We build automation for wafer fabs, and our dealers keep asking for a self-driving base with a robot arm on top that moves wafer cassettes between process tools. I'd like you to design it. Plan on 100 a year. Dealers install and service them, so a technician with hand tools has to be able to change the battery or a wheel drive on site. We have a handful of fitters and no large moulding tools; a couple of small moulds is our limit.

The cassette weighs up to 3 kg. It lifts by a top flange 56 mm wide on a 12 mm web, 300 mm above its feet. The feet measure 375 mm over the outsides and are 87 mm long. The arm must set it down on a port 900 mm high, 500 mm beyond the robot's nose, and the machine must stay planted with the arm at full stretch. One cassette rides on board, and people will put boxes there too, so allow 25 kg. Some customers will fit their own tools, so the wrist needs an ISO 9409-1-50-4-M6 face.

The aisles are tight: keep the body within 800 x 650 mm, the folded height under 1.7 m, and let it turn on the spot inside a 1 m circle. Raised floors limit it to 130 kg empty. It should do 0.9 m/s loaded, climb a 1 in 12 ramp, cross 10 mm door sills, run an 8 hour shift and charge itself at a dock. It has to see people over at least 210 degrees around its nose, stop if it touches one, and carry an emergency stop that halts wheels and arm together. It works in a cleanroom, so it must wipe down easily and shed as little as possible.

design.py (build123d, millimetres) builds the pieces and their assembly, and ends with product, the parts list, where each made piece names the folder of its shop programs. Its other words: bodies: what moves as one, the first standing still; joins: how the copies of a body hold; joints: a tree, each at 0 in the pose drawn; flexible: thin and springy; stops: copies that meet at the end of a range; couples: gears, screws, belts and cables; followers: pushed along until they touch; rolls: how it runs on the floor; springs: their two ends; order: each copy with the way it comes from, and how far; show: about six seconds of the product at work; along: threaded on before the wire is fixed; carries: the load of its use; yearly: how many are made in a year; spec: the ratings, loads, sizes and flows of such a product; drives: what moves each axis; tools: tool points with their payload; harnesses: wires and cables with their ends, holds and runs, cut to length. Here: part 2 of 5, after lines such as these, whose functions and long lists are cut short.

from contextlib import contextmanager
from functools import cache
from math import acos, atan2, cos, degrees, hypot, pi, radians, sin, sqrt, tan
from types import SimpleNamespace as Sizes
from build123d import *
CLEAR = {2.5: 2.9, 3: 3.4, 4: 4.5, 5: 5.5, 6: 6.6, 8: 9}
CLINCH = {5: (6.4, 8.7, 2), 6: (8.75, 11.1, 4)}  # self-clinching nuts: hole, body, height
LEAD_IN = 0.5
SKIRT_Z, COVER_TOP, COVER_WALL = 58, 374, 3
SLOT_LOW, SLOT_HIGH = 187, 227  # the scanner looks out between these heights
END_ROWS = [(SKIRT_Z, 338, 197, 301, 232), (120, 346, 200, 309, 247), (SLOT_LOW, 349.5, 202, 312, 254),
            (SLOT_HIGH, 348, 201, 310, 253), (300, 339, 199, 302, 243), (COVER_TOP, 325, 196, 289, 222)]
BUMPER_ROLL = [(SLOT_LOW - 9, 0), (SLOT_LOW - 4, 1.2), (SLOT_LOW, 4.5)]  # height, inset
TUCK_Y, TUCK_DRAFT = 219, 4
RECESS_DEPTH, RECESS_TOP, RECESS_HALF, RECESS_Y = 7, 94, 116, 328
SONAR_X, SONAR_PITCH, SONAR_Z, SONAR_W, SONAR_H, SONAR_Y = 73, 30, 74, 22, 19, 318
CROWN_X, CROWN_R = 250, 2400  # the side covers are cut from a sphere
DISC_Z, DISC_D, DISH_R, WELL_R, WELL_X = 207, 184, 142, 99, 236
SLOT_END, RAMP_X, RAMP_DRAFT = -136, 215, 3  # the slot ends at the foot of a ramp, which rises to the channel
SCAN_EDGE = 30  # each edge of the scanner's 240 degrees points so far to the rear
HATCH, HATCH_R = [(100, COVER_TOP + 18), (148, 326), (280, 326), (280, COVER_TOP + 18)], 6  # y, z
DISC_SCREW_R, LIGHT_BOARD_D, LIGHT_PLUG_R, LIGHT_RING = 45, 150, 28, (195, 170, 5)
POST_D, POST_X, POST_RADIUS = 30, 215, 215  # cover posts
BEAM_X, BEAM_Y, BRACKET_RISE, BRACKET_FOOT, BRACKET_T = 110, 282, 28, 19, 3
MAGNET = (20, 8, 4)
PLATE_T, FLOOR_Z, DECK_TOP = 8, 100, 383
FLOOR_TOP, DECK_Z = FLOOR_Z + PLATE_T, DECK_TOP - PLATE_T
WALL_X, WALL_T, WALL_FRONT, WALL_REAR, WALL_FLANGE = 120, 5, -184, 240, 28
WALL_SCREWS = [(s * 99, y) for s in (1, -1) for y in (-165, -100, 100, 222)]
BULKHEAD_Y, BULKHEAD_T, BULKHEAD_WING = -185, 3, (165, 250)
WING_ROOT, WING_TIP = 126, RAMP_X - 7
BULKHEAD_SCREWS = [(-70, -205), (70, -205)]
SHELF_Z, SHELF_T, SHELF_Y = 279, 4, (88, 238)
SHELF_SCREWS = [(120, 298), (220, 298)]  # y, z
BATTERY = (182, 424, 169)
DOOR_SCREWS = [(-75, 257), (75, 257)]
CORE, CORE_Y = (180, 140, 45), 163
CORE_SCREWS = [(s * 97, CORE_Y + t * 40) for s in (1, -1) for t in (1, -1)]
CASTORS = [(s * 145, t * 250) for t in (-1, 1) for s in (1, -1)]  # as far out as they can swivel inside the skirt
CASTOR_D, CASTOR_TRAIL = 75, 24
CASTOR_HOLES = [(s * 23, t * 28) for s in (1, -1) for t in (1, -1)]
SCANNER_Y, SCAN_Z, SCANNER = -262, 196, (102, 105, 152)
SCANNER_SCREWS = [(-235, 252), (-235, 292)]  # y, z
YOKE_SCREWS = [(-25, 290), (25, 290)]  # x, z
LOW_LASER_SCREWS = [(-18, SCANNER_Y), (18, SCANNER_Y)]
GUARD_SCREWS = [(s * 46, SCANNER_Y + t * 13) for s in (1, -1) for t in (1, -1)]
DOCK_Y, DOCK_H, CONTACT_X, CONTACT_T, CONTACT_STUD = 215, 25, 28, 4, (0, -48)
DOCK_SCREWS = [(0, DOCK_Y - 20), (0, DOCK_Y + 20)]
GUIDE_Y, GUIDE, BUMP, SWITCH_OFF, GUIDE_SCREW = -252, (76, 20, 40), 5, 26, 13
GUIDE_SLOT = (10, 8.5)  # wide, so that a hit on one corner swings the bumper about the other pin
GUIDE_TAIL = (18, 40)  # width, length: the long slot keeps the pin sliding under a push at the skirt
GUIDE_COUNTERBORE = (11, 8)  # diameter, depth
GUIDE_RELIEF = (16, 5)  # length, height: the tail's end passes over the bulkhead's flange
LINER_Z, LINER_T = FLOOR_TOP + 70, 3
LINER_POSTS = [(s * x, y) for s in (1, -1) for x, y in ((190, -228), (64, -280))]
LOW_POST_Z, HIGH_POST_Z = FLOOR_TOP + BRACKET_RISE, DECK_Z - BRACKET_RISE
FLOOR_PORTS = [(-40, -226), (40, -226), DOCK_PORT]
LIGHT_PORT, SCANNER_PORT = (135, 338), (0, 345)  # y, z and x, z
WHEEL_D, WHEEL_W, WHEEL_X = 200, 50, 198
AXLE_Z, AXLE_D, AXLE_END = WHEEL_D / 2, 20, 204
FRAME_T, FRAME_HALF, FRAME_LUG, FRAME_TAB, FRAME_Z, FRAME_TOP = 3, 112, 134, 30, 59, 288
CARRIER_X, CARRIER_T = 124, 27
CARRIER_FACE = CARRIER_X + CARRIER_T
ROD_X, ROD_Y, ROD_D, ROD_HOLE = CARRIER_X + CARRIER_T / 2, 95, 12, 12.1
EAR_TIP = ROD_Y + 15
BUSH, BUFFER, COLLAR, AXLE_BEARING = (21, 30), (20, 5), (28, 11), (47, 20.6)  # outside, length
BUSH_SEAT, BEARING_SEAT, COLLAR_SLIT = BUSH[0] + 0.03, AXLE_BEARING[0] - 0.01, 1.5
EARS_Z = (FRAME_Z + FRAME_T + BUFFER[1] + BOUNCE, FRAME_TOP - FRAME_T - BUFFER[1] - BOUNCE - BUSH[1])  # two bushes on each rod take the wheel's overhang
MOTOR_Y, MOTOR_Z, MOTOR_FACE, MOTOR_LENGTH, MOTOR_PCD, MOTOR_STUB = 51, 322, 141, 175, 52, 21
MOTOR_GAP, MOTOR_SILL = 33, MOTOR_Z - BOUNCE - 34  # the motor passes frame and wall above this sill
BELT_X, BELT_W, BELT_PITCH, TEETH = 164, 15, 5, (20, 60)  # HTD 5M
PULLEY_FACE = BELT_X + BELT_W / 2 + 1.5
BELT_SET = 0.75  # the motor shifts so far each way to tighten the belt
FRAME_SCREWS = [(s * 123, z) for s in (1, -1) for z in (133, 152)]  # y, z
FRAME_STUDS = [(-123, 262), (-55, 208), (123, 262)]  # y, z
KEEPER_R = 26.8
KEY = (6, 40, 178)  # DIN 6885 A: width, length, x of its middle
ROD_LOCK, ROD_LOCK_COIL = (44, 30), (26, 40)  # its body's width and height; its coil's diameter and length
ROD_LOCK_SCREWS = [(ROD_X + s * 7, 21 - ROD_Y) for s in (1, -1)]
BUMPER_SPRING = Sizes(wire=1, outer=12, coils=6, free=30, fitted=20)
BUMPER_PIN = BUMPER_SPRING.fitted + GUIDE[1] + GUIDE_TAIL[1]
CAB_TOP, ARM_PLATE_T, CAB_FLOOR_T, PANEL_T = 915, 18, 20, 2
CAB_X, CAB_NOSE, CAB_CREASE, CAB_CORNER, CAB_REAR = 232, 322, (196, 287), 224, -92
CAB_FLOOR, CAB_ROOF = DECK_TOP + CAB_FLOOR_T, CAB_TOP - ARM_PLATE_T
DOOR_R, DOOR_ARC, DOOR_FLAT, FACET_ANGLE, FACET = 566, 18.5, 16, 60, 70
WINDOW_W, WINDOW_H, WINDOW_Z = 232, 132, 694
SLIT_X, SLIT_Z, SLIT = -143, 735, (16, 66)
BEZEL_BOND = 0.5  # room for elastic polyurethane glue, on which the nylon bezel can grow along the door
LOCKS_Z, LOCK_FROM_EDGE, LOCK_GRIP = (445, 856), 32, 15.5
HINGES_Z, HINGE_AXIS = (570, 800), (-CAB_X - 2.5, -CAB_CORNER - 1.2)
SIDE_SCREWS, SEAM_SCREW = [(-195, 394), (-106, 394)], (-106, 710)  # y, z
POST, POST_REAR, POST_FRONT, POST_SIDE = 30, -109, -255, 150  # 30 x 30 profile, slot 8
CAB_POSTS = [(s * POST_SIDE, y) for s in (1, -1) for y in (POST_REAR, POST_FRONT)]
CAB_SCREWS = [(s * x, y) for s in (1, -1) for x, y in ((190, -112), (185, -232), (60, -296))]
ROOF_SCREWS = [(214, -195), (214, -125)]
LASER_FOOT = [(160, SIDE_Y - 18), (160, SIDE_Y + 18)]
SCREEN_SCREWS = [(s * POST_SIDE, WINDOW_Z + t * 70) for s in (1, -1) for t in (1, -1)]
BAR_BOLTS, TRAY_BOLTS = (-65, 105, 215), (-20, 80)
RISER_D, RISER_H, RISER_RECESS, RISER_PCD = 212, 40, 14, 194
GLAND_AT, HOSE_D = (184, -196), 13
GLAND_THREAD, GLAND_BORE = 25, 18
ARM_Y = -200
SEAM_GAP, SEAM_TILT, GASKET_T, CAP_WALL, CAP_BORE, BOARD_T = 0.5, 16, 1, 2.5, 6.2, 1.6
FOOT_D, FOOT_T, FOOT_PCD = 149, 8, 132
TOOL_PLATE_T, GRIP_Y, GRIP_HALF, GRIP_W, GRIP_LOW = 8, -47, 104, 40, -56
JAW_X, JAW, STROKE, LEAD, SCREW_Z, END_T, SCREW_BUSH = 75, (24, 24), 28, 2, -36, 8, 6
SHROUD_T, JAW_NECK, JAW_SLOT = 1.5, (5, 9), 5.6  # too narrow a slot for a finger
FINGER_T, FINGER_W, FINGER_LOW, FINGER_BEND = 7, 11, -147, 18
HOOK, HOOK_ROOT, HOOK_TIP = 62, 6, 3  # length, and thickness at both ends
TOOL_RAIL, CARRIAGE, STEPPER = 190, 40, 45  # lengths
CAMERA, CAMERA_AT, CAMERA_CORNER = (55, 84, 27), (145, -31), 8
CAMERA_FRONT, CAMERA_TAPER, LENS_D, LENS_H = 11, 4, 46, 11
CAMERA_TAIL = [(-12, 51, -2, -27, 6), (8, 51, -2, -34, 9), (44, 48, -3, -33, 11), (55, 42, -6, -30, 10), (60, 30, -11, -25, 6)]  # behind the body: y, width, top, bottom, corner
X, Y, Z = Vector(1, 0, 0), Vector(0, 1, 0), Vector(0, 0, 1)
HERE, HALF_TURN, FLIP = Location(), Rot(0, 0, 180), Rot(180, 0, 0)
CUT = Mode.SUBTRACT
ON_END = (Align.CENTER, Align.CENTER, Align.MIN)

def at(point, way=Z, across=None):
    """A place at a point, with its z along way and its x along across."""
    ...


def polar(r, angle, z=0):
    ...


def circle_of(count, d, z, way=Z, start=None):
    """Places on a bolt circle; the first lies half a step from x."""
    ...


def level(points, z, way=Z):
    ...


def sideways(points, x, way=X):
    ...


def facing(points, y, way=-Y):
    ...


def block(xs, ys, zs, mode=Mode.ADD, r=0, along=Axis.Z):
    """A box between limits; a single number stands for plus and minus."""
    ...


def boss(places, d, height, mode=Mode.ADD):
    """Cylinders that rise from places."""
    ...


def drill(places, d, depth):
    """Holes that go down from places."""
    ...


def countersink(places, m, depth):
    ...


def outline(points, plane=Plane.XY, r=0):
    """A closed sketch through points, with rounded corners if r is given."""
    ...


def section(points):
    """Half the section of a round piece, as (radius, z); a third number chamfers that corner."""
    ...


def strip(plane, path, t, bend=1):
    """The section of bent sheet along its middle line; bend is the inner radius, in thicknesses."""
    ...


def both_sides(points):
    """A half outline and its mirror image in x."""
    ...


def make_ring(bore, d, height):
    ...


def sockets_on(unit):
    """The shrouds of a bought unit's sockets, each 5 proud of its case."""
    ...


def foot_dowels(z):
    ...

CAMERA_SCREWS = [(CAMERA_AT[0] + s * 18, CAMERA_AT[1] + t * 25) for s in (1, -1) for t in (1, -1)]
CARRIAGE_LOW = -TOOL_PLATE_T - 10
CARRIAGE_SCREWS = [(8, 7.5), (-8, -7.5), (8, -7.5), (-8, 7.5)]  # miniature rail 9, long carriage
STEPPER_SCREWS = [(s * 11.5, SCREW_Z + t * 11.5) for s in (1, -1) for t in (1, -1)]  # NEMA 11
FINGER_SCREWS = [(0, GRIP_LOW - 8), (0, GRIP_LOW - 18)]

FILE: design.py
def make_jaw():
    low = GRIP_LOW - 23
    with BuildPart() as jaw:
        block(JAW[0] / 2, JAW[1] / 2, (low, CARRIAGE_LOW))
        for s in (1, -1):
            block(JAW[0], (s * JAW_NECK[0] / 2, s * JAW[1]), (GRIP_LOW - JAW_NECK[1] / 2, GRIP_LOW + JAW_NECK[1] / 2), CUT, r=4.2, along=Axis.X)
        drill(sideways([(0, SCREW_Z)], JAW[0] / 2), 9.05, JAW[0])
        drill(level(CARRIAGE_SCREWS, low, -Z), 6.2, CARRIAGE_LOW - 26 - low)
        drill(level(CARRIAGE_SCREWS, CARRIAGE_LOW), CLEAR[3], 26)
        drill(sideways(FINGER_SCREWS, JAW[0] / 2), 4, 12)
    return jaw.part


def finger_blank():
    """A slim hook that goes under a cassette's flange and carries it by form; its tip tapers as a lead-in."""
    inner, outer = JAW[0] / 2, JAW[0] / 2 + FINGER_T
    heel, root = (outer, FINGER_LOW), (inner, FINGER_LOW + HOOK_ROOT)
    with BuildPart() as finger:
        with BuildSketch(Plane.XZ) as side:
            Polygon((inner, GRIP_LOW - 2), root, (outer - HOOK + 16, root[1]), (outer - HOOK, FINGER_LOW + HOOK_TIP), (outer - HOOK, FINGER_LOW), heel, (outer, GRIP_LOW - 2), align=None)
            fillet(side.vertices().sort_by_distance(heel)[0], FINGER_BEND)
            fillet(side.vertices().sort_by_distance(root)[0], FINGER_BEND - HOOK_ROOT)
        extrude(amount=FINGER_W / 2, both=True)
    return finger.part


def make_finger():
    with BuildPart() as finger:
        add(finger_blank())
        countersink(sideways(FINGER_SCREWS, JAW[0] / 2 + FINGER_T), 4, FINGER_T)
    return finger.part


def make_gripper_motor():
    with BuildPart() as motor:
        block((-GRIP_HALF - STEPPER, -GRIP_HALF), 14, (SCREW_Z - 14, SCREW_Z + 14), r=2, along=Axis.X)
        boss(sideways([(0, SCREW_Z)], -GRIP_HALF), 22, 2)
        drill(sideways([(0, SCREW_Z)], 2 - GRIP_HALF), 6.1, 28)
        drill(sideways(STEPPER_SCREWS, -GRIP_HALF), 2.5, 5)
    return motor.part


def make_lead_screw():
    with BuildPart() as screw:
        boss(sideways([(0, SCREW_Z)], -GRIP_HALF - 25.9), 6, 2 * GRIP_HALF + 25.5 - END_T + SCREW_BUSH)
    return screw.part


def make_camera():
    w, d, h = CAMERA
    with BuildPart() as camera:
        block(w / 2, d / 2, (-h, 0), r=CAMERA_CORNER)
        chamfer(camera.faces().sort_by(Axis.Z)[-1].edges(), 2)
        for y, width, top, bottom, corner in CAMERA_TAIL:  # the hood over the sockets
            with BuildSketch(Plane.XZ.offset(-d / 2 - y)), Locations((0, (top + bottom) / 2)):
                RectangleRounded(width, top - bottom, corner)
        loft(ruled=True)
        block(w / 2, d / 2, (-2 * h, -h), CUT)
        with BuildSketch(Plane.YZ.offset(w / 2)), Locations((0, -h / 2 - 1)):  # the sunk panel of its lamps
            RectangleRounded(d - 3 * CAMERA_CORNER, h / 2, 3)
        extrude(amount=-0.8, mode=CUT)
        drill(level([(x - CAMERA_AT[0], y - CAMERA_AT[1]) for x, y in CAMERA_SCREWS], 0), 3, 9)
        sockets_on("Camera")
    return camera.part


def make_camera_front():
    w, d, h = CAMERA
    with BuildPart() as front:
        for drop, inset in ((0, 0), (CAMERA_FRONT / 2, 0.5), (CAMERA_FRONT, CAMERA_TAPER)):
            with BuildSketch(Plane.XY.offset(-h - drop)):
                RectangleRounded(w - 2 * inset, d - 2 * inset, CAMERA_CORNER + inset)
        loft(ruled=True)
    return front.part


def make_camera_lens():
    """The ring light, domed round the lens."""
    r = LENS_D / 2
    with BuildPart() as lens:
        revolve(section([(0, 0), (r, 0), (r, -LENS_H), (0, -LENS_H)]))
        fillet(lens.faces().sort_by(Axis.Z)[0].edges(), LENS_H - 2)
        drill([Pos(0, 0, -LENS_H) * FLIP], 22, 2)
    return lens.part


# ================================================================ base covers
def crown(r, inset=0):
    """x of the side cover at r from the middle of the light disc."""
    return CROWN_X - CROWN_R + sqrt((CROWN_R - inset) ** 2 - r * r)


def end_row(z):
    """Nose, crease and corner at any height, on a smooth curve through END_ROWS."""
    def weight(row):
        w = 1
        for other in END_ROWS:
            w *= 1 if other is row else (z - other[0]) / (row[0] - other[0])
        return w
    return [sum(weight(row) * row[i] for row in END_ROWS) for i in range(1, 5)]


def end_plan(z, inset=0):
    """Half the front in plan, inset from the skin: nose, crease, and the corner where a flange tucks behind the side cover."""
    nose, crease_x, crease_y, corner_y = end_row(z)
    crease, corner = Vector(crease_x, -crease_y, z), Vector(crown(hypot(corner_y, z - DISC_Z), COVER_WALL) - 0.8, -corner_y, z)
    turn = 2 * atan2(nose - crease_y, crease_x)
    arc_in, facet_in, flange_in = Vector(-sin(turn), cos(turn)), Z.cross(corner - crease).normalized(), polar(1, 180 - TUCK_DRAFT)
    return Vector(0, inset - nose, z), *(p + (way + facet_in) * (inset / (1 + way.dot(facet_in))) for p, way in ((crease, arc_in), (corner, flange_in)))


def end_wire(z, inset, back):
    nose, crease, corner = end_plan(z, inset)
    left = [crease, corner, Vector(corner.X + (back - corner.Y) * tan(radians(TUCK_DRAFT)), back, z)]
    right = [Vector(-p.X, p.Y, z) for p in reversed(left)]
    return Wire([Edge.make_three_point_arc(right[-1], nose, crease), *Wire.make_polygon(left + right, close=False).edges()])


@cache
def end_body(low, high, inset=0, rolled=False):
    """All that lies behind the front skin, inset from it. Each deeper body reaches further back."""
    back, top = inset - 210, BUMPER_ROLL[0][0] if rolled else high
    body = Solid.make_loft([end_wire(low + (top - low) * k / 6, inset, back) for k in range(7)])
    if rolled:
        body = body.fuse(Solid.make_loft([end_wire(z, inset * (1 + sqrt(more) / 7) + more, back) for z, more in BUMPER_ROLL], ruled=True))
    return body


def sonar_recess(inset):
    """What the recess takes out of a body that is inset so far."""
    def edge(out):
        half, top = RECESS_HALF + 1.6 * out + 1.7 * inset, RECESS_TOP + out + 1.41 * inset
        return outline(both_sides([(half + 0.3 * top, 0), (half, top)]), Plane.XZ.offset(RECESS_Y + out), 14 + 0.7 * inset)
    with BuildPart() as recess:
        loft([edge(26), edge(-22)])
        add(end_body(SKIRT_Z - 6, RECESS_TOP + 34, RECESS_DEPTH + inset), mode=CUT)
    return recess.part


def sonar_windows():
    return [(s * SONAR_X + t * SONAR_PITCH / 2, SONAR_Z) for s in (1, -1) for t in (1, -1)]


def end_room(low, high, rolled=False):
    with BuildPart() as room:
        add(end_body(low, high, COVER_WALL, rolled))
        if low == SKIRT_Z:
            add(sonar_recess(COVER_WALL), mode=CUT)
    return room.part


def end_cover(low, high, rolled=False):
    with BuildPart() as cover:
        add(end_body(low, high, 0, rolled))
        add(end_room(low, high, rolled), mode=CUT)
        split(bisect_by=Plane.XZ.offset(TUCK_Y + rolled * (BUMP + 2)))
        if low == SKIRT_Z:
            add(sonar_recess(0), mode=CUT)
            with BuildSketch(Plane.XZ), Locations(*sonar_windows()):
                RectangleRounded(SONAR_W, SONAR_H, 4)
            extrude(amount=360, mode=CUT)
    return cover.part


def make_front_cover():
    return end_cover(SLOT_HIGH, COVER_TOP)


def make_bumper():
    return end_cover(SKIRT_Z, SLOT_LOW, rolled=True)


def make_rear_cover():
    """The front's shape without the slot."""
    return end_cover(SKIRT_Z, COVER_TOP)


def magnet_seats(places):
    """A ring magnet sits in each, round a pin that locates the cover in its bracket."""
    drill(places, MAGNET[0] + 0.2, MAGNET[2])
    boss([p * Pos(0, 0, -MAGNET[2]) for p in places], 6, MAGNET[2] + 5)


def make_cover_beam(z, sprung=False):
    """Bonded inside a cover."""
    posts = [(s * BEAM_X, z) for s in (1, -1)]
    reach = BUMPER_SPRING.fitted - BUMP if sprung else 0
    with BuildPart() as beam:
        block(135, (-360, -290), (z - 16, z + 16))
        add(end_body(z - 20, z + 20, COVER_WALL + 4), mode=CUT)
        block(BEAM_X, (-360, -312 + (z > DISC_Z) * 14), (z - 2, z + 2))
        boss(facing(posts, reach - BEAM_Y), POST_D, 90)
        if sprung:
            boss(facing([(s * (BEAM_X - SWITCH_OFF), z) for s in (1, -1)], reach - BEAM_Y), 12, 90)
        add(end_body(z - 18, z + 18, COVER_WALL + 0.1), mode=Mode.INTERSECT)
        if sprung:
            drill(facing(posts, reach - BEAM_Y, Y), BUMPER_SPRING.outer + 3, reach)
            drill(facing(posts, -BEAM_Y, Y), 7, 13)
        else:
            magnet_seats(facing(posts, -BEAM_Y, Y))
    return beam.part


DISC_AXIS = Axis((0, 0, DISC_Z), (1, 0, 0))
SIDE_REACH = 330


def ramp_pocket(inset):
    """What the ramp takes out of a body that is inset so far. Its rear face lies along the edge of the scan; the slot trims its front away."""
    def edge(out):
        half = (SLOT_HIGH - SLOT_LOW) / 2 + out * tan(radians(RAMP_DRAFT)) + 0.95 * inset
        front, rear = SLOT_END - 10 - out - 0.41 * inset, SLOT_END + 1 + out * tan(radians(SCAN_EDGE)) + 0.58 * inset
        corners = [(front, DISC_Z - half), (rear, DISC_Z - half), (rear, DISC_Z + half), (front, DISC_Z + half)]
        return outline(corners, Plane.YZ.offset(RAMP_X - inset + out), 3 + 0.7 * inset)
    with BuildPart() as pocket:
        loft([edge(0), edge(CROWN_X - RAMP_X)])
    return pocket.part


def side_body(inset, dished=True):
    """All that lies behind the side cover's skin: crown, dish, and the ramp and channel that lead the slot to the disc."""
    plane, base = Plane((0, 0, DISC_Z), x_dir=X, z_dir=Y), 205 - inset
    rim = DISH_R + 0.1 * inset if dished else 100
    with BuildPart() as body:
        with BuildSketch(plane):
            with BuildLine():
                arc = ThreePointArc(*((crown(r, inset), r) for r in (rim, 240, SIDE_REACH + inset)))
                Polyline(arc @ 1, (base, SIDE_REACH + inset), (base, 0), (WELL_X - inset, 0), (WELL_X - inset, WELL_R + 0.1 * inset), arc @ 0)
            make_face()
        revolve(axis=DISC_AXIS)
        if dished:
            floor, half = WELL_X + 2.5 - inset, (SLOT_HIGH - SLOT_LOW) / 2 + 0.41 * inset
            channel = [(floor, DISC_Z - half), (floor + 20, DISC_Z - half - 20), (floor + 20, DISC_Z + half + 20), (floor, DISC_Z + half)]
            extrude(outline(channel, Plane.XZ), SIDE_REACH, dir=-Y, mode=CUT)
            add(ramp_pocket(inset), mode=CUT)
    return body.part


def side_outline():
    with BuildSketch(Plane.YZ) as sketch:
        with BuildLine():
            rear = Spline(*((row[4], row[0]) for row in END_ROWS))
            front = Spline(*((-row[4], row[0]) for row in END_ROWS))
            Line(front @ 0, rear @ 0)
            Line(front @ 1, rear @ 1)
        make_face()
    return sketch.sketch


def side_cover(hatch):
    with BuildPart() as cover:
        add(side_body(0))
        add(side_body(COVER_WALL), mode=CUT)
        extrude(side_outline(), 300, dir=X, mode=Mode.INTERSECT)
        block((200, 300), (-300, SLOT_END), (SLOT_LOW + 1, SLOT_HIGH - 1), CUT, r=4, along=Axis.X)
        if hatch:
            extrude(outline(HATCH, Plane.YZ, HATCH_R), 300, dir=X, mode=CUT)
        drill([disc_place(1) * p for p in disc_screws(0)], CLEAR[3], COVER_WALL)
        drill([disc_place(1) * Pos(LIGHT_PLUG_R, 0)], 20, COVER_WALL)  # the light's plug
    return cover.part


def make_left_cover():
    return side_cover(hatch=True)


def make_right_cover():
    with BuildPart() as cover:
        add(side_cover(hatch=False))
        mirror(about=Plane.YZ, mode=Mode.REPLACE)
    return cover.part


def make_service_hatch():
    with BuildPart() as hatch:
        add(side_body(0, dished=False))
        add(side_body(COVER_WALL, dished=False), mode=CUT)
        extrude(side_outline(), 300, dir=X, mode=Mode.INTERSECT)
        extrude(outline([(y + 0.8, z + 1.2) for y, z in HATCH], Plane.YZ, HATCH_R), 300, dir=X, mode=Mode.INTERSECT)
    return hatch.part


def make_cover_post():
    """Bonded inside a side cover; x points away from the light disc."""
    length = crown(POST_RADIUS, COVER_WALL + 0.1) - POST_X
    with BuildPart() as post:
        boss([FLIP], POST_D, length + 5)
        split(bisect_by=Plane((0, 0, -length), z_dir=(-POST_RADIUS, 0, CROWN_R)), keep=Keep.TOP)
        magnet_seats([HERE])
    return post.part


def make_cover_bracket():
    """Its origin lies on the plate, under the face that the magnet meets; that face looks toward +x."""
    t = BRACKET_T
    with BuildPart() as bracket:
        extrude(strip(Plane.XZ, [(-30, t / 2), (-t / 2, t / 2), (-t / 2, BRACKET_RISE + 12)], t), 12, both=True)
        drill([Pos(-BRACKET_FOOT, 0, t)], CLEAR[5], t)
        drill(sideways([(0, BRACKET_RISE)], 0), 6.8, t)
    return bracket.part


def bracket_places(z):
    """Brackets that stand on the floor or hang from the deck, by the cover that they hold."""
    up, plate = (Z, FLOOR_TOP) if z < DISC_Z else (-Z, DECK_Z)
    y = sqrt(POST_RADIUS ** 2 - (z - DISC_Z) ** 2)
    places = {name: [at((s * POST_X, t * y, plate), up, s * X) for t in (-1, 1)] for name, s in (("left", 1), ("right", -1))}
    for name, t in (("rear", 1), ("front", -1))[:1 if z < DISC_Z else 2]:
        places[name] = [at((s * BEAM_X, t * BEAM_Y, plate), up, t * Y) for s in (1, -1)]
    return places


def bracket_screws(z, lift=0):
    return [p * Pos(-BRACKET_FOOT, 0, lift) for places in bracket_places(z).values() for p in places]


def disc_place(side):
    return at((side * WELL_X, 0, DISC_Z), side * X, Z)


def disc_screws(z, way=Z):
    return circle_of(3, 2 * DISC_SCREW_R, z, way)


def make_light_disc():
    r, rim, rise = DISC_D / 2, LIGHT_RING[2], CROWN_X - WELL_X
    spigot = LIGHT_RING[1] / 2 - 0.3
    with BuildPart() as disc:
        with BuildSketch(Plane.XZ):
            with BuildLine():
                outer = TangentArc((0, rise), (r - 4, rise - 2.5), tangent=(1, 0))
                edge = TangentArc(outer @ 1, (r, rim + 2), tangent=outer % 1)
                inner = TangentArc((0, rise - 2.5), (spigot - 2, rise - 4.8), tangent=(1, 0))
                Polyline(edge @ 1, (r, rim), (spigot, rim), (spigot, rim - 1.5), (spigot - 2, rim - 1.5), inner @ 1)
                Line(inner @ 0, outer @ 0)
            make_face()
        revolve()
        boss(disc_screws(BOARD_T), 8, rise - BOARD_T - 2)
        drill(disc_screws(BOARD_T, -Z), 2.3, 9.5)
    return disc.part


def make_light_board():
    with BuildPart() as board:
        boss([HERE], LIGHT_BOARD_D, BOARD_T)
        drill(disc_screws(BOARD_T), 3.2, BOARD_T)
    return board.part


def make_sonar_pair():
    """Sender and receiver in one case; the one toward +x stands back with the cover's curve."""
    with BuildPart() as sonar:
        block(SONAR_PITCH / 2 + 13, 11, (-12, 0))
        for s, reach in ((1, 9.5), (-1, 13)):
            block((s * SONAR_PITCH / 2 - SONAR_W / 2 + 0.1, s * SONAR_PITCH / 2 + SONAR_W / 2 - 0.1), SONAR_H / 2 - 0.1, (0, reach), r=3.9)
    return sonar.part


# ================================================================ chassis
# Cable holes, each with a grommet: places, diameter, thickness.
PORTS = {"Floor": (level(FLOOR_PORTS, FLOOR_TOP), 18, PLATE_T), "Wall": ([at((s * WALL_X, *LIGHT_PORT), s * X) for s in (1, -1)], 22, WALL_T),
         "Bulkhead": (facing([SCANNER_PORT], BULKHEAD_Y - BULKHEAD_T), 25, BULKHEAD_T)}


def make_floor():
    """Of steel: it takes the castors' threads, and keeps the weight low."""
    half = [(175, -290), (214, -230), (214, -116), (WALL_X, -116), (WALL_X, 116), (214, 116), (214, 230), (175, 290)]
    with BuildPart() as floor:
        extrude(outline(both_sides(half), Plane.XY.offset(FLOOR_Z), 3), PLATE_T, dir=Z)
        drill(level([(x + u, y + v) for x, y in CASTORS for u, v in CASTOR_HOLES], FLOOR_TOP), 6, PLATE_T)
        guides = [(s * BEAM_X + t * GUIDE_SCREW, GUIDE_Y) for s in (1, -1) for t in (1, -1)]
        drill(level(WALL_SCREWS + BULKHEAD_SCREWS + DOOR_SCREWS + GUARD_SCREWS + DOCK_SCREWS + LINER_POSTS + guides, FLOOR_TOP) + bracket_screws(LOW_POST_Z), 5, PLATE_T)
        drill(level(LOW_LASER_SCREWS, FLOOR_TOP), CLEAR[4], PLATE_T)
        drill(*PORTS["Floor"])
    return floor.part


DECK_PORT = (80, (-178, -135))


def make_deck():
    nose, crease_x, crease_y, corner_y = end_row(COVER_TOP)
    corner_x, side_x = crown(hypot(corner_y, COVER_TOP - DISC_Z), 1), crown(COVER_TOP - DISC_Z, 1)
    with BuildPart() as deck:
        with BuildSketch(Plane.XY.offset(DECK_Z)):
            with BuildLine():
                for s in (1, -1):
                    ThreePointArc((-crease_x, s * crease_y), (0, s * (nose - 1)), (crease_x, s * crease_y))
                    ThreePointArc((s * corner_x, -corner_y), (s * side_x, 0), (s * corner_x, corner_y))
                    for t in (1, -1):
                        Line((s * crease_x, t * crease_y), (s * corner_x, t * corner_y))
            make_face()
        extrude(amount=PLATE_T, dir=Z)
        block(85, (20, 235), (DECK_Z, DECK_TOP), CUT, r=12)  # the bay over the controller's sockets
        block(45, (-MOTOR_Y - 36, 36 - MOTOR_Y), (DECK_Z, DECK_TOP), CUT, r=12)  # the cables arch over the right motor
        block(*DECK_PORT, (DECK_Z, DECK_TOP), CUT, r=12)
        countersink(level(WALL_SCREWS + BULKHEAD_SCREWS, DECK_TOP), 5, PLATE_T)
        drill(level(CAB_SCREWS + bar_points(BAR_BOLTS), DECK_TOP), 6, PLATE_T)
        drill(bracket_screws(HIGH_POST_Z), 5, PLATE_T)
    return deck.part


def make_wall(side):
    """The two motors pass each other, so each wall has its notch at another place."""
    x, tip = side * (WALL_X - WALL_T / 2), side * (WALL_X - WALL_FLANGE)
    path = [(tip, FLOOR_TOP + WALL_T / 2), (x, FLOOR_TOP + WALL_T / 2), (x, DECK_Z - WALL_T / 2), (tip, DECK_Z - WALL_T / 2)]
    screws = [p for p in WALL_SCREWS if p[0] * side > 0]
    with BuildPart() as wall:
        extrude(strip(Plane.XZ.offset(-WALL_FRONT), path, WALL_T, bend=1.5), WALL_REAR - WALL_FRONT, dir=Y)
        block(WALL_X, (side * MOTOR_Y - MOTOR_GAP, side * MOTOR_Y + MOTOR_GAP), (MOTOR_SILL, DECK_TOP), CUT, r=4, along=Axis.X)
        drill(level(screws, FLOOR_TOP + WALL_T), CLEAR[5], WALL_T)
        drill(level(screws, DECK_Z), 5, WALL_T)
        drill(sideways(FRAME_SCREWS, side * WALL_X, side * X), 5, WALL_T)
        drill(sideways([(side * y, z) for y, z in FRAME_STUDS], side * WALL_X, side * X), 6, WALL_T)
        drill(sideways(SHELF_SCREWS, side * WALL_X, side * X), CLEAR[4], WALL_T)
        drill(*PORTS["Wall"])
    return wall.part


def bulkhead_nuts():
    return level(BULKHEAD_SCREWS, DECK_Z - BULKHEAD_T, -Z) + facing(YOKE_SCREWS, BULKHEAD_Y, Y)


def make_bulkhead():
    """Its wings lie along the edges of the scanner's 240 degrees, as far as the side covers' ramps."""
    t, y = BULKHEAD_T, BULKHEAD_Y - BULKHEAD_T / 2
    wing = [(WING_TIP, y + (WING_TIP - WING_ROOT) * tan(radians(SCAN_EDGE))), (WING_ROOT, y)]
    flanged = [(y - 27, FLOOR_TOP + t / 2), (y, FLOOR_TOP + t / 2), (y, DECK_Z - t / 2), (y - 27, DECK_Z - t / 2)]
    with BuildPart() as bulkhead:
        extrude(strip(Plane.YZ, flanged, t), WALL_X, both=True)
        extrude(strip(Plane.XY.offset(BULKHEAD_WING[0]), both_sides(wing), t), BULKHEAD_WING[1] - BULKHEAD_WING[0], dir=Z)
        drill(level(BULKHEAD_SCREWS, FLOOR_TOP + t), CLEAR[5], t)
        drill(bulkhead_nuts(), CLINCH[5][0], t)
        drill(*PORTS["Bulkhead"])
        for s in (1, -1):
            block((s * 90, s * 130), (y - t, y + t), (126, 156), CUT, r=5, along=Axis.Y)  # for the bumper's leads
    return bulkhead.part

def make_shelf():
    x, z = WALL_X - WALL_T - SHELF_T / 2, SHELF_Z + SHELF_T / 2
    with BuildPart() as shelf:
        extrude(strip(Plane.XZ.offset(-SHELF_Y[0]), both_sides([(x, z + 28), (x, z)]), SHELF_T), SHELF_Y[1] - SHELF_Y[0], dir=Y)
        for s in (1, -1):
            drill(sideways(SHELF_SCREWS, s * (WALL_X - WALL_T), s * X), 4, SHELF_T)
        drill(level(CORE_SCREWS, SHELF_Z + SHELF_T), 4, SHELF_T)
    return shelf.part


def make_battery_door():
    y = WALL_REAR + 1.5
    with BuildPart() as door:
        extrude(strip(Plane.YZ, [(y + 24, FLOOR_TOP + 1), (y, FLOOR_TOP + 1), (y, SHELF_Z)], 2), BATTERY[0] / 2 + 4, both=True)
        block(75, (y - 2, y + 2), (150, 262), CUT, r=8, along=Axis.Y)
        drill(level(DOOR_SCREWS, FLOOR_TOP + 2), CLEAR[5], 2)
    return door.part


def make_battery():
    w, length, h = BATTERY
    with BuildPart() as battery:
        block(w / 2, (WALL_REAR - length - 0.5, WALL_REAR), (FLOOR_TOP, FLOOR_TOP + h), r=1, along=Axis.Y)
        block(45, (WALL_REAR - 22, WALL_REAR), (232, 256), CUT, r=8, along=Axis.Y)  # hand hold
        sockets_on("Battery")
    return battery.part


def make_base_controller():
    w, d, h = CORE
    low = SHELF_Z + SHELF_T
    with BuildPart() as core:
        block(w / 2, (CORE_Y - d / 2, CORE_Y + d / 2), (low, low + h), r=3)
        block(w / 2 + 14, (CORE_Y - 48, CORE_Y + 48), (low, low + 2))
        drill(level(CORE_SCREWS, low + 2), CLEAR[4], 2)
        sockets_on("Base controller")
    return core.part


def make_scanner():
    """It hangs head down, so that its window lies in the slot."""
    w, d, h = SCANNER
    low = SCAN_Z - 36
    with BuildPart() as scanner:
        block(w / 2, (SCANNER_Y - d / 2, SCANNER_Y + d / 2), (low + 68, low + h), r=10)
        with Locations((0, SCANNER_Y, low)):
            Cone(36, 47, 68, align=ON_END)
        for s in (1, -1):
            drill(sideways(SCANNER_SCREWS, s * w / 2, s * X), 5, 9)
        sockets_on("Safety scanner")
    return scanner.part


def make_scanner_yoke():
    x, y = SCANNER[0] / 2 + 1.5, BULKHEAD_Y - BULKHEAD_T - 1.5
    with BuildPart() as yoke:
        extrude(strip(Plane.XY.offset(240), both_sides([(x, -250), (x, y)]), 3), 64, dir=Z)
        drill(facing(YOKE_SCREWS, y - 1.5), CLEAR[5], 3)
        for s in (1, -1):
            drill(sideways(SCANNER_SCREWS, s * (x + 1.5), s * X), CLEAR[5], 3)
    return yoke.part


def make_low_laser():
    with BuildPart() as laser:
        block(25, (SCANNER_Y - 25, SCANNER_Y + 25), (FLOOR_Z - 34, FLOOR_Z), r=4)
        with Locations((0, SCANNER_Y, FLOOR_Z - 52)):
            Cone(18, 21, 18, align=ON_END)
        drill(level(LOW_LASER_SCREWS, FLOOR_Z), 4, 9)
    return laser.part


def make_laser_guard():
    with BuildPart() as guard:
        path = both_sides([(56, FLOOR_Z - 1), (31, FLOOR_Z - 1), (31, FLOOR_Z - 54)])
        extrude(strip(Plane.XZ.offset(-SCANNER_Y), path, 2), 22, both=True)
        drill(level(GUARD_SCREWS, FLOOR_Z), CLEAR[5], 2)
    return guard.part


CONTACT_SCREWS = [(0, -18), (0, 18)]


def make_dock_block():
    with BuildPart() as dock:
        block(48, (DOCK_Y - 35, DOCK_Y + 35), (FLOOR_Z - DOCK_H, FLOOR_Z), r=5)
        countersink(level(DOCK_SCREWS, FLOOR_Z - DOCK_H, -Z), 5, DOCK_H)
        drill(level([(s * CONTACT_X, DOCK_Y + y) for s in (1, -1) for x, y in CONTACT_SCREWS], FLOOR_Z - DOCK_H, -Z), 5, 16)
    return dock.part


def make_charging_contact():
    """The dock's finger slides down its lip onto a flush face. The lead is bolted to its back, clear of the plastic block."""
    t, heel = CONTACT_T, Vector(38, -CONTACT_T / 2)
    with BuildPart() as contact:
        extrude(strip(Plane.YZ, [(CONTACT_STUD[1] - 12, -t / 2), heel, heel + polar(22, 20)], t), 15, both=True)
        countersink(level([*CONTACT_SCREWS, CONTACT_STUD], -t, -Z), 5, t)
    return contact.part


def make_slot_liner():
    nose, crease, corner = end_plan(LINER_Z, 12)
    back = BULKHEAD_Y - BULKHEAD_T - 1
    rear = both_sides([(crease.X, crease.Y), (corner.X, corner.Y), (228, back + 56), (129, back)])
    with BuildPart() as liner:
        with BuildSketch(Plane.XY.offset(LINER_Z)):
            with BuildLine():
                Polyline(*rear)
                ThreePointArc(rear[-1], (0, nose.Y), rear[0])
            make_face()
        extrude(amount=LINER_T, dir=Z)
        drill(level([(0, SCANNER_Y)], LINER_Z + LINER_T), 84, LINER_T)
        drill(level(LINER_POSTS, LINER_Z + LINER_T), CLEAR[5], LINER_T)
    return liner.part


def make_bumper_guide():
    """Its origin lies on the floor, under the bumper's pin. It serves both sides: the switch takes the inner hole."""
    w, d, h = GUIDE
    tail, end = GUIDE_TAIL[0] / 2, d / 2 + GUIDE_TAIL[1]
    with BuildPart() as guide:
        with BuildSketch() as plan:
            add(outline(both_sides([(w / 2, -d / 2), (w / 2, d / 2), (tail, d / 2), (tail, end)])))
            fillet(plan.vertices().group_by(Axis.Y)[1].sort_by(Axis.X)[1:3], 8.5)
        extrude(amount=h, dir=Z)
        block(w / 2, (end - GUIDE_RELIEF[0], end), (0, GUIDE_RELIEF[1]), CUT)
        with BuildSketch(Plane.XZ), Locations((0, BRACKET_RISE)):
            SlotOverall(*GUIDE_SLOT)
        extrude(amount=end, both=True, mode=CUT)
        drill(facing([(SWITCH_OFF, BRACKET_RISE), (-SWITCH_OFF, BRACKET_RISE)], -d / 2), 10, d)
        drill(level([(GUIDE_SCREW, 0), (-GUIDE_SCREW, 0)], h), CLEAR[5], h)
        drill(level([(GUIDE_SCREW, 0), (-GUIDE_SCREW, 0)], h), *GUIDE_COUNTERBORE)
    return guide.part


def make_shoulder_screw():
    """ISO 7379, 8 x 80, M6."""
    with BuildPart() as screw:
        revolve(section([(0, 5.5), (6.5, 5.5, 0.5), (6.5, 0), (3.99, 0), (3.99, -BUMPER_PIN), (3, -BUMPER_PIN), (3, -BUMPER_PIN - 10, 0.5), (0, -BUMPER_PIN - 10)]))
    return screw.part


def make_bumper_switch():
    with BuildPart() as switch:
        revolve(section([(2.05, 0), (5, 0), (5, -GUIDE[1]), (7, -GUIDE[1]), (7, -GUIDE[1] - 8), (0, -GUIDE[1] - 8), (0, -12), (2.05, -12)]))
    return switch.part


def make_castor_plate():
    with BuildPart() as plate:
        block(33.5, 38.5, (-2.5, 0), r=6)
        boss([FLIP], 44, 8)
        boss([FLIP], 12, 17)
        drill(level(CASTOR_HOLES, 0), CLEAR[6], 2.5)
    return plate.part


CASTOR_AXLE = CASTOR_D / 2 - FLOOR_Z


def make_castor_fork():
    cheek = [(-18, -14), (20, -14), (CASTOR_TRAIL + 10, CASTOR_AXLE - 9), (CASTOR_TRAIL - 9, CASTOR_AXLE - 9)]
    with BuildPart() as fork:
        extrude(outline(cheek, Plane.YZ, 4), 16.5, both=True)
        block(14, 60, (-90, -17), CUT)
        boss([Pos(0, 0, -17)], 48, 8.9)
        drill([HERE], 12.2, 17)
        boss(sideways([(CASTOR_TRAIL, CASTOR_AXLE)], -17.5), 8, 35)
    return fork.part


def make_castor_wheel():
    with BuildPart() as wheel:
        half = [(4.05, 13.8), (9, 13.8), (10, 9), (26, 9), (28, 12.5), (CASTOR_D / 2, 12.5, 3)]
        revolve(section([*half, *((p[0], -p[1], *p[2:]) for p in reversed(half))]))
    return wheel.part


# ================================================================ wheel drive, drawn for the left side
ROD_POINTS = [(ROD_X, ROD_Y), (ROD_X, -ROD_Y)]
BELT_GUARD_SCREWS, BELT_GUARD_FOOT = [(59, AXLE_Z), (-59, AXLE_Z), (38, 265)], 8  # y, z
SERVICE_PIN, SERVICE_LIFT = (-55, 253), 10  # y, z: a 6 mm pin through carrier and frame holds the wheel lifted


def on_axle(x):
    return at((x, 0, AXLE_Z), X, Z)


def on_motor(x):
    return at((x, MOTOR_Y, MOTOR_Z), X, Z)


def motor_screws(x):
    return [on_motor(x) * p for p in circle_of(4, MOTOR_PCD, 0)]


def keeper_screws():
    """Their washers lap over the bearing's outer ring."""
    return [on_axle(CARRIER_FACE) * p for p in circle_of(2, 2 * KEEPER_R, 0)]


def make_drive_frame():
    """The rods go in through its upper tabs, and are screwed to the lower ones."""
    x, low, high, face = WALL_X + FRAME_T / 2, FRAME_Z + FRAME_T / 2, FRAME_TOP - FRAME_T / 2, WALL_X + FRAME_T
    with BuildPart() as frame:
        extrude(strip(Plane.XZ, [(CARRIER_FACE, low), (x, low), (x, high), (CARRIER_FACE, high)], FRAME_T), FRAME_HALF, both=True)
        for zs in ((FLOOR_TOP + 14, BULKHEAD_WING[0] - 3), (BULKHEAD_WING[1] + 3, MOTOR_SILL)):  # its lugs pass under and over the bulkhead's wing
            block((WALL_X, face), FRAME_LUG, zs, r=5, along=Axis.X)
        for zs in ((0, FRAME_Z + 12), (MOTOR_SILL, DECK_Z)):
            block((WALL_X, CARRIER_FACE), FRAME_HALF - FRAME_TAB, zs, CUT, r=3, along=Axis.X)
        drill(sideways(FRAME_SCREWS, face), CLEAR[5], FRAME_T)
        drill(sideways(FRAME_STUDS, face) + level(ROD_POINTS, FRAME_Z + FRAME_T), CLEAR[6], FRAME_T)
        drill(sideways([(SERVICE_PIN[0], SERVICE_PIN[1] + SERVICE_LIFT)], face), 6.2, FRAME_T)
        drill(level(ROD_POINTS, FRAME_TOP), ROD_HOLE, FRAME_T)
    return frame.part


def make_carrier():
    (low, high), ear = EARS_Z, BUSH[1]
    with BuildPart() as carrier:
        with BuildSketch(Plane.YZ.offset(CARRIER_X)) as side:
            Polygon((-50, low + ear), (56, low + ear), (MOTOR_Y + 23, MOTOR_Z), (MOTOR_Y - 25, MOTOR_Z), align=None)
            with Locations((0, low + ear / 2), (0, high + ear / 2)):
                Rectangle(2 * EAR_TIP, ear)
            with Locations((MOTOR_Y, MOTOR_Z)):
                Circle(36)
            with Locations((0, AXLE_Z)):
                Circle(31)
            fillet(side.vertices().filter_by(lambda v: abs(v.X) < ROD_Y and v.Y < MOTOR_Z - 5), 9)
        extrude(amount=CARRIER_T)
        drill([on_axle(CARRIER_FACE)], BEARING_SEAT, AXLE_BEARING[1])
        drill([on_axle(CARRIER_FACE)], AXLE_BEARING[0] - 6, CARRIER_T)
        drill([on_motor(CARRIER_FACE)], 43, CARRIER_T)
        drill([on_motor(MOTOR_FACE)], 62, CARRIER_T)
        drill(motor_screws(CARRIER_FACE), 4 + 2 * BELT_SET, CARRIER_T)
        drill(keeper_screws(), 4, 11)
        drill(sideways(BELT_GUARD_SCREWS, CARRIER_FACE), 4, 13)
        drill([p for z in EARS_Z for p in level(ROD_POINTS, z + ear)], BUSH_SEAT, ear)  # ball bushes, bonded while a rod lines them up
        drill(sideways([SERVICE_PIN], CARRIER_FACE), 6.2, CARRIER_T)
        drill(level(ROD_LOCK_SCREWS, high + ear), CLEAR[5], ear)
    return carrier.part


def make_guide_rod():
    length = FRAME_TOP + 2 - FRAME_Z - FRAME_T
    with BuildPart() as rod:
        revolve(section([(0, 0), (ROD_D / 2, 0, LEAD_IN), (ROD_D / 2, length, LEAD_IN), (0, length)]))
        drill([FLIP], 6, 14)
    return rod.part


COLLAR_SCREW = at((3, 9.5, COLLAR[1] / 2), X)


def make_spring_collar():
    """It is pushed down on the spring last of all, and clamped with the wheel on a scale."""
    d, height = COLLAR
    with BuildPart() as collar:
        add(make_ring(ROD_D, d, height))
        block(COLLAR_SLIT / 2, (0, d), (0, height), CUT)
        boss([COLLAR_SCREW], 7.5, d, CUT)
        drill([COLLAR_SCREW], CLEAR[4], COLLAR_SCREW.position.X)
        drill([COLLAR_SCREW], 4, d)
    return collar.part


ROD_LOCK_Z = EARS_Z[1] - ROD_LOCK[1] / 2


def make_rod_lock():
    """Its spring clamps the rod while the base stands, so that the arm works from a rigid base; its coil frees the suspension for driving."""
    (width, height), (d, length) = ROD_LOCK, ROD_LOCK_COIL
    with BuildPart() as lock:
        block((CARRIER_X, CARRIER_FACE), (-EAR_TIP, width - EAR_TIP), (EARS_Z[1] - height, EARS_Z[1]), r=2)
        boss([at((CARRIER_FACE, -ROD_Y, ROD_LOCK_Z), X)], d, length)
        drill([at((CARRIER_FACE + length, -ROD_Y, ROD_LOCK_Z), X)], 5, 12)  # a long screw in here opens it by hand, and keeps the side cover off
        drill(level([(ROD_X, -ROD_Y)], EARS_Z[1]), ROD_D + 0.2, height)
        drill(level(ROD_LOCK_SCREWS, EARS_Z[1]), 5, 12)
    return lock.part


def key_outline(z):
    with BuildSketch(Plane.XY.offset(z)) as sketch:
        with Locations((KEY[2], 0)):
            SlotOverall(KEY[1], KEY[0])
    return sketch.sketch


def make_axle():
    """Along x, at the height of its own axis."""
    with BuildPart() as axle:
        seat, stub = AXLE_D / 2 + 0.005, AXLE_D / 2 - 0.015
        head = CARRIER_FACE - AXLE_BEARING[1]
        half = section([(0, head - 4), (13, head - 4, LEAD_IN), (13, head), (seat, head), (seat, CARRIER_FACE - 1), (stub, CARRIER_FACE), (stub, AXLE_END - 0.5, 1), (0, AXLE_END - 0.5)])
        revolve(half.rotate(Axis.Y, 90), Axis.X)
        extrude(key_outline(AXLE_D / 2 - 3.5), KEY[0], mode=CUT)
        drill([at((AXLE_END - 0.5, 0, 0), X)], 8, 20)
    return axle.part


def make_key():
    with BuildPart() as key:
        extrude(key_outline(AXLE_D / 2 - 3.5), KEY[0])
    return key.part


def pulley_radius(teeth):
    return teeth * BELT_PITCH / (2 * pi) - 0.57


def make_pulley(teeth, bore, key):
    r, half = pulley_radius(teeth), PULLEY_FACE - BELT_X
    with BuildPart() as pulley:
        with BuildSketch(Plane.XY.offset(-half)):
            Circle(r)
            with PolarLocations(r - 0.5, teeth):
                Circle(1.55, mode=CUT)
        extrude(amount=2 * half)
        boss([Pos(0, 0, CARRIER_FACE - BELT_X)], 26, 4)
        if teeth == TEETH[0]:
            boss([Pos(0, 0, -half), Pos(0, 0, half - 1)], 2 * r + 5, 1)
        Hole(bore / 2)
        block((0, bore / 2 + 0.47 * key), key / 2, 20, CUT)
    return pulley.part


def belt_loop(x, back):
    """The outline round both pulleys, so far outside their teeth."""
    small, large = (pulley_radius(n) + back for n in TEETH)
    motor, axle = Vector(MOTOR_Y, MOTOR_Z), Vector(0, AXLE_Z)
    heading, spread = degrees(atan2(MOTOR_Z - AXLE_Z, MOTOR_Y)), degrees(acos((large - small) / (motor - axle).length))
    with BuildSketch(Plane.YZ.offset(x)) as loop:
        with BuildLine():
            upper = ThreePointArc(*(motor + polar(small, heading + a) for a in (-spread, 0, spread)))
            lower = ThreePointArc(*(axle + polar(large, heading + a) for a in (spread, 180, -spread)))
            Line(upper @ 1, lower @ 0)
            Line(lower @ 1, upper @ 0)
        make_face()
    return loop.sketch


def make_belt():
    with BuildPart() as belt:
        extrude(belt_loop(BELT_X, 1.7), BELT_W / 2, both=True)
        extrude(belt_loop(BELT_X, 0), BELT_W / 2, both=True, mode=CUT)
    return belt.part


def make_belt_guard():
    """The carrier closes its back, and the wheel its lower half."""
    back, wheel = CARRIER_FACE + 3.5, WHEEL_X - WHEEL_W / 2
    with BuildPart() as guard:
        extrude(belt_loop(back, 7), wheel + 3 - back, dir=X)
        extrude(belt_loop(back, 4.5), wheel + 1 - back, dir=X, mode=CUT)
        boss([on_motor(wheel + 1)], 28, 7)  # over the motor pulley's screw
        boss([on_motor(wheel)], 24, 6, CUT)
        boss(sideways(BELT_GUARD_SCREWS, CARRIER_FACE), 13, wheel + 3 - CARRIER_FACE)
        drill([on_axle(wheel + 3)], WHEEL_D + 8, 5)
        drill(sideways(BELT_GUARD_SCREWS, wheel + 3), 7.5, wheel + 3 - CARRIER_FACE - BELT_GUARD_FOOT)
        drill(sideways(BELT_GUARD_SCREWS, CARRIER_FACE + BELT_GUARD_FOOT), CLEAR[4], BELT_GUARD_FOOT)
    return guard.part


def make_wheel():
    hub, face, r = PULLEY_FACE - WHEEL_X, AXLE_END - WHEEL_X, WHEEL_W / 2
    with BuildPart() as wheel:
        revolve(section([(AXLE_D / 2, hub), (22, hub), (24, -4), (64, -4), (66, 2 - r), (70, 2 - r), (70, r - 2), (66, r - 2), (64, face - 3), (22, face - 3), (20, face), (AXLE_D / 2, face)]))
        block((0, AXLE_D / 2 + 2.8), KEY[0] / 2, 40, CUT)
    return wheel.part


def make_tyre():
    with BuildPart() as tyre:
        revolve(section([(70, -WHEEL_W / 2), (WHEEL_D / 2, -WHEEL_W / 2), (WHEEL_D / 2, WHEEL_W / 2), (70, WHEEL_W / 2)]))
        fillet(tyre.edges().filter_by(GeomType.CIRCLE).group_by(SortBy.RADIUS)[-1], 10)
    return tyre.part


def make_wheel_motor():
    tail = MOTOR_FACE - MOTOR_LENGTH
    with BuildPart() as motor:
        boss([on_motor(tail)], 56, 50)  # brake and encoder
        block((tail + 45, MOTOR_FACE - 52), (MOTOR_Y - 30.5, MOTOR_Y + 30.5), (MOTOR_Z - 30.5, MOTOR_Z + 30.5), r=6, along=Axis.X)
        boss([on_motor(MOTOR_FACE - 52)], 60, 52)  # planetary head
        boss([on_motor(MOTOR_FACE)], 40, 3)
        drill([on_motor(MOTOR_FACE + 3)], 17.1, 30)
        drill(motor_screws(MOTOR_FACE), 4, 11)
    return motor.part


def make_wheel_motor_shaft():
    with BuildPart() as shaft:
        boss([on_motor(MOTOR_FACE - 26.9)], 17, CARRIER_FACE - MOTOR_FACE + 26.9)
        boss([on_motor(CARRIER_FACE)], 13.98, MOTOR_STUB)
        block((CARRIER_FACE + 2, CARRIER_FACE + 19), (MOTOR_Y - 2.5, MOTOR_Y + 2.5), (MOTOR_Z, MOTOR_Z + 9))
        drill([on_motor(CARRIER_FACE + MOTOR_STUB)], 5, 12.5)
    return shaft.part


# ================================================================ cabinet
def cabinet_plan(z, inset=0):
    half = [(CAB_CREASE[0] - 0.6 * inset, 0.85 * inset - CAB_CREASE[1]), (CAB_X - inset, 0.3 * inset - CAB_CORNER), (CAB_X - inset, CAB_REAR - inset)]
    with BuildSketch(Plane.XY.offset(z)) as plan:
        with BuildLine():
            sides = Polyline(*both_sides(half))
            ThreePointArc(sides @ 1, (0, inset - CAB_NOSE), sides @ 0)
        make_face()
    return plan.sketch


def make_cabinet_floor():
    with BuildPart() as floor:
        extrude(cabinet_plan(DECK_TOP, PANEL_T + 2.5), CAB_FLOOR_T, dir=Z)
        block(CAB_X - PANEL_T, (-212, CAB_REAR - PANEL_T - 2.5), (DECK_TOP, CAB_FLOOR))
        for s in (1, -1):
            block((s * 208, s * 250), (-270, -212), (DECK_TOP, CAB_FLOOR), CUT, r=6)  # room for the side panel's flange
        block(120, (-270, -132), (DECK_TOP, CAB_FLOOR), CUT, r=15)
        countersink(level(CAB_POSTS, DECK_TOP, -Z), 8, CAB_FLOOR_T)
        drill(level(CAB_SCREWS, CAB_FLOOR), CLEAR[6], CAB_FLOOR_T)
        for s in (1, -1):
            drill(level([(s * x, y) for x, y in LASER_FOOT], CAB_FLOOR), 5, 12)
            drill(sideways(SIDE_SCREWS, s * (CAB_X - PANEL_T), s * X), 6, 14)
    return floor.part


def on_arm_axis(places):
    return [Pos(0, ARM_Y) * p for p in places]


def make_arm_plate():
    with BuildPart() as plate:
        extrude(cabinet_plan(CAB_ROOF), ARM_PLATE_T, dir=Z)
        drill(level([(0, ARM_Y)], CAB_TOP), 120, ARM_PLATE_T)
        drill(level([GLAND_AT], CAB_TOP), GLAND_THREAD + 0.5, ARM_PLATE_T)
        drill(on_arm_axis(circle_of(6, RISER_PCD, CAB_TOP, start=0)), CLEAR[6], ARM_PLATE_T)
        countersink(level(CAB_POSTS, CAB_TOP), 8, ARM_PLATE_T)
        countersink(level(both_sides(ROOF_SCREWS), CAB_TOP), 5, ARM_PLATE_T)
    return plate.part


def make_riser():
    """The arm's foot stands in its recess."""
    seat = RISER_H - RISER_RECESS
    with BuildPart() as riser:
        revolve(section([(88, 0), (RISER_D / 2, 0), (RISER_D / 2, RISER_H, 3), (FOOT_D / 2 + 1.5, RISER_H, 1), (FOOT_D / 2 + 1.5, seat), (45, seat, 1), (45, seat - 14, 1), (88, seat - 14)]))
        drill(circle_of(4, FOOT_PCD, seat), 8, 14)
        drill(foot_dowels(seat), 7.98, 14)
        drill(circle_of(6, RISER_PCD, 0, -Z, start=0), 6, 17)
    return riser.part


def post_section():
    """30 x 30 profile with four 8 mm slots."""
    with BuildSketch() as profile:
        RectangleRounded(POST, POST, 2)
        with PolarLocations(0, 4):
            Polygon(*both_sides([(4.5, 6.5), (8, 10), (8, 12.8), (4.1, 12.8), (4.1, 16)]), align=None, mode=CUT)
        Circle(3.4, mode=CUT)
    return profile.sketch


def make_post():
    with BuildPart() as post:
        extrude(post_section(), CAB_ROOF - CAB_FLOOR)
        drill([FLIP, Pos(0, 0, CAB_ROOF - CAB_FLOOR)], 8, 22)
    return post.part


def door_line():
    """The middle of the door's sheet in plan, from the right edge to the left."""
    r = DOOR_R - PANEL_T / 2
    with BuildLine() as line:
        arc = CenterArc((0, DOOR_R - CAB_NOSE), r, -90 - DOOR_ARC, 2 * DOOR_ARC)
        for s, start, way in ((1, arc @ 1, arc % 1), (-1, arc @ 0, -(arc % 0))):
            flat = Line(start, start + way * DOOR_FLAT)
            bend = JernArc(flat @ 1, way, 1.5 * PANEL_T, s * (FACET_ANGLE - DOOR_ARC))
            Line(bend @ 1, bend @ 1 + (bend % 1) * FACET)
    return line.line


def on_facet(side, from_edge, z):
    """A place on the outside of one of the door's facets; x points to the door's edge."""
    edge = door_line().vertices().sort_by(Axis.X)[-1]
    along, out = polar(1, 90 - side * (90 - FACET_ANGLE)), polar(1, side * FACET_ANGLE - 90)
    return at(Vector(side * edge.X, edge.Y, z) - along * from_edge + out * (PANEL_T / 2), out, along)


def hinge_rivets(z, on_door):
    if on_door:
        return [on_facet(-1, 13, z + dz) for dz in (-16, 16)]
    return sideways([(14 - CAB_CORNER, z + dz) for dz in (-16, 16)], -CAB_X, -X)


def door_opening(x, z, w, h, r):
    """An opening that was cut in the flat: its sides point to the middle of the door's curve."""
    centre = Pos(0, DOOR_R - CAB_NOSE, z) * Rot(0, 0, degrees(x / DOOR_R))
    with BuildPart() as opening:
        for reach in (DOOR_R - 30, DOOR_R + 5):
            with BuildSketch(Plane(centre * Plane.XZ.offset(reach).location)):
                RectangleRounded(2 * reach * tan(w / 2 / DOOR_R), h, r)
        loft()
    return opening.part


def make_door():
    with BuildPart() as door:
        with BuildSketch(Plane.XY.offset(DECK_TOP + 2)):
            trace(door_line().edges(), PANEL_T)
        extrude(amount=CAB_ROOF - DECK_TOP - 4, dir=Z)
        add(door_opening(0, WINDOW_Z, WINDOW_W, WINDOW_H, 3), mode=CUT)
        add(door_opening(SLIT_X, SLIT_Z, *SLIT, 3), mode=CUT)
        with BuildSketch(*(Plane(on_facet(1, LOCK_FROM_EDGE, z)) for z in LOCKS_Z)):  # cam lock cut-out, 19.2 x 16.2
            Circle(9.6)
            Rectangle(20, 16.2, mode=Mode.INTERSECT)
        extrude(amount=-PANEL_T, mode=CUT)
        drill([p for z in HINGES_Z for p in hinge_rivets(z, True)], 3.1, PANEL_T)
    return door.part


SCREEN_Y = POST_FRONT - POST / 2 - 3


def make_window_bezel():
    """It leads from the curved door to the flat screen, and carries the finger pocket behind the slit. Their rims lie dry on the door, and set the glue line under the flange."""
    axis, inside = [Pos(0, DOOR_R - CAB_NOSE)], DOOR_R - PANEL_T - 0.1
    low, high, half = WINDOW_Z - WINDOW_H / 2, WINDOW_Z + WINDOW_H / 2, WINDOW_W / 2 - 1.5
    slit_x = DOOR_R * sin(SLIT_X / DOOR_R)
    with BuildPart() as bezel:
        block((slit_x - 16, half + 14), (-330, -280), (low - 14, high + 18))
        boss(axis, 2 * (inside - BEZEL_BOND), CAB_TOP, Mode.INTERSECT)
        boss(axis, 2 * (inside - BEZEL_BOND - 2.5), CAB_TOP, CUT)
        block(half + 2.5, (-330, SCREEN_Y - 1.5), (low - 2.5, high + 2.5))
        block((slit_x - 10, slit_x + 10), (-330, -287), (SLIT_Z - SLIT[1] / 2 - 2, SLIT_Z + SLIT[1] / 2 + 2))
        boss(axis, 2 * inside, CAB_TOP, Mode.INTERSECT)
        block(half, (-330, SCREEN_Y), (low, high), CUT, r=3, along=Axis.Y)
        block((slit_x - 8, slit_x + 8), (-330, -289), (SLIT_Z - SLIT[1] / 2, SLIT_Z + SLIT[1] / 2), CUT, r=3, along=Axis.Y)
    return bezel.part


def make_touch_screen():
    with BuildPart() as screen:
        block(162, (SCREEN_Y, SCREEN_Y + 3), (WINDOW_Z - 85, WINDOW_Z + 85), r=5, along=Axis.Y)
        block(128, (SCREEN_Y + 3, SCREEN_Y + 30), (WINDOW_Z - 80, WINDOW_Z + 80))
        block(101.5, (SCREEN_Y, SCREEN_Y + 0.6), (WINDOW_Z - 61.5, WINDOW_Z + 61.5), CUT)
        drill(facing(SCREEN_SCREWS, SCREEN_Y), CLEAR[5], 3)
        sockets_on("Touch screen")
    return screen.part


def make_screen_glass():
    with BuildPart() as glass:
        block(100, (SCREEN_Y - 0.4, SCREEN_Y + 0.6), (WINDOW_Z - 60, WINDOW_Z + 60))
    return glass.part


def make_hinge_leaf(on_door):
    """At height 0."""
    face = on_facet(-1, 0, 0) if on_door else at((-CAB_X, -CAB_CORNER, 0), -X, -Y)
    axis = Pos(*HINGE_AXIS)
    with BuildPart() as leaf:
        with Locations(face * Pos(-11, 0, 1)):
            Box(22, 50, 2)
        boss([axis * Pos(0, 0, -25)], 5.4, 50, CUT)
        for low, high in ((-9.9, 9.9),) if on_door else ((-25, -10), (10, 25)):
            boss([axis * Pos(0, 0, low)], 5, high - low)
            with Locations(Pos(0, 0, (low + high) / 2) * face * Pos(-2, 0, 1)):
                Box(4, high - low, 2)
        boss([axis * Pos(0, 0, -25)], 2.6 if on_door else 2.5, 50, CUT if on_door else Mode.ADD)
        boss(hinge_rivets(0, on_door), 3.1, 2, CUT)
    return leaf.part


def make_lock_body():
    with BuildPart() as body:
        boss([FLIP], 19, LOCK_GRIP - 0.1)
        block(10, 8, 20, Mode.INTERSECT)
        revolve(section([(0, 0), (14, 0), (14, 1.5), (11, 4.5), (0, 4.5)]))
        Hole(6.05)
    return body.part


def make_lock_plug():
    with BuildPart() as plug:
        boss([Pos(0, 0, -LOCK_GRIP)], 12, LOCK_GRIP - 2)
        block(3.5, 3.5, (-LOCK_GRIP - 3, 3))  # square for the key outside, and for the tongue inside
        drill([Pos(0, 0, -LOCK_GRIP - 3) * FLIP], 5, 9)
    return plug.part


def make_lock_tongue():
    with BuildPart() as tongue:
        block((-9, 40), 8, (-LOCK_GRIP - 3, -LOCK_GRIP), r=5)
        block(3.52, 3.52, 30, CUT)
    return tongue.part
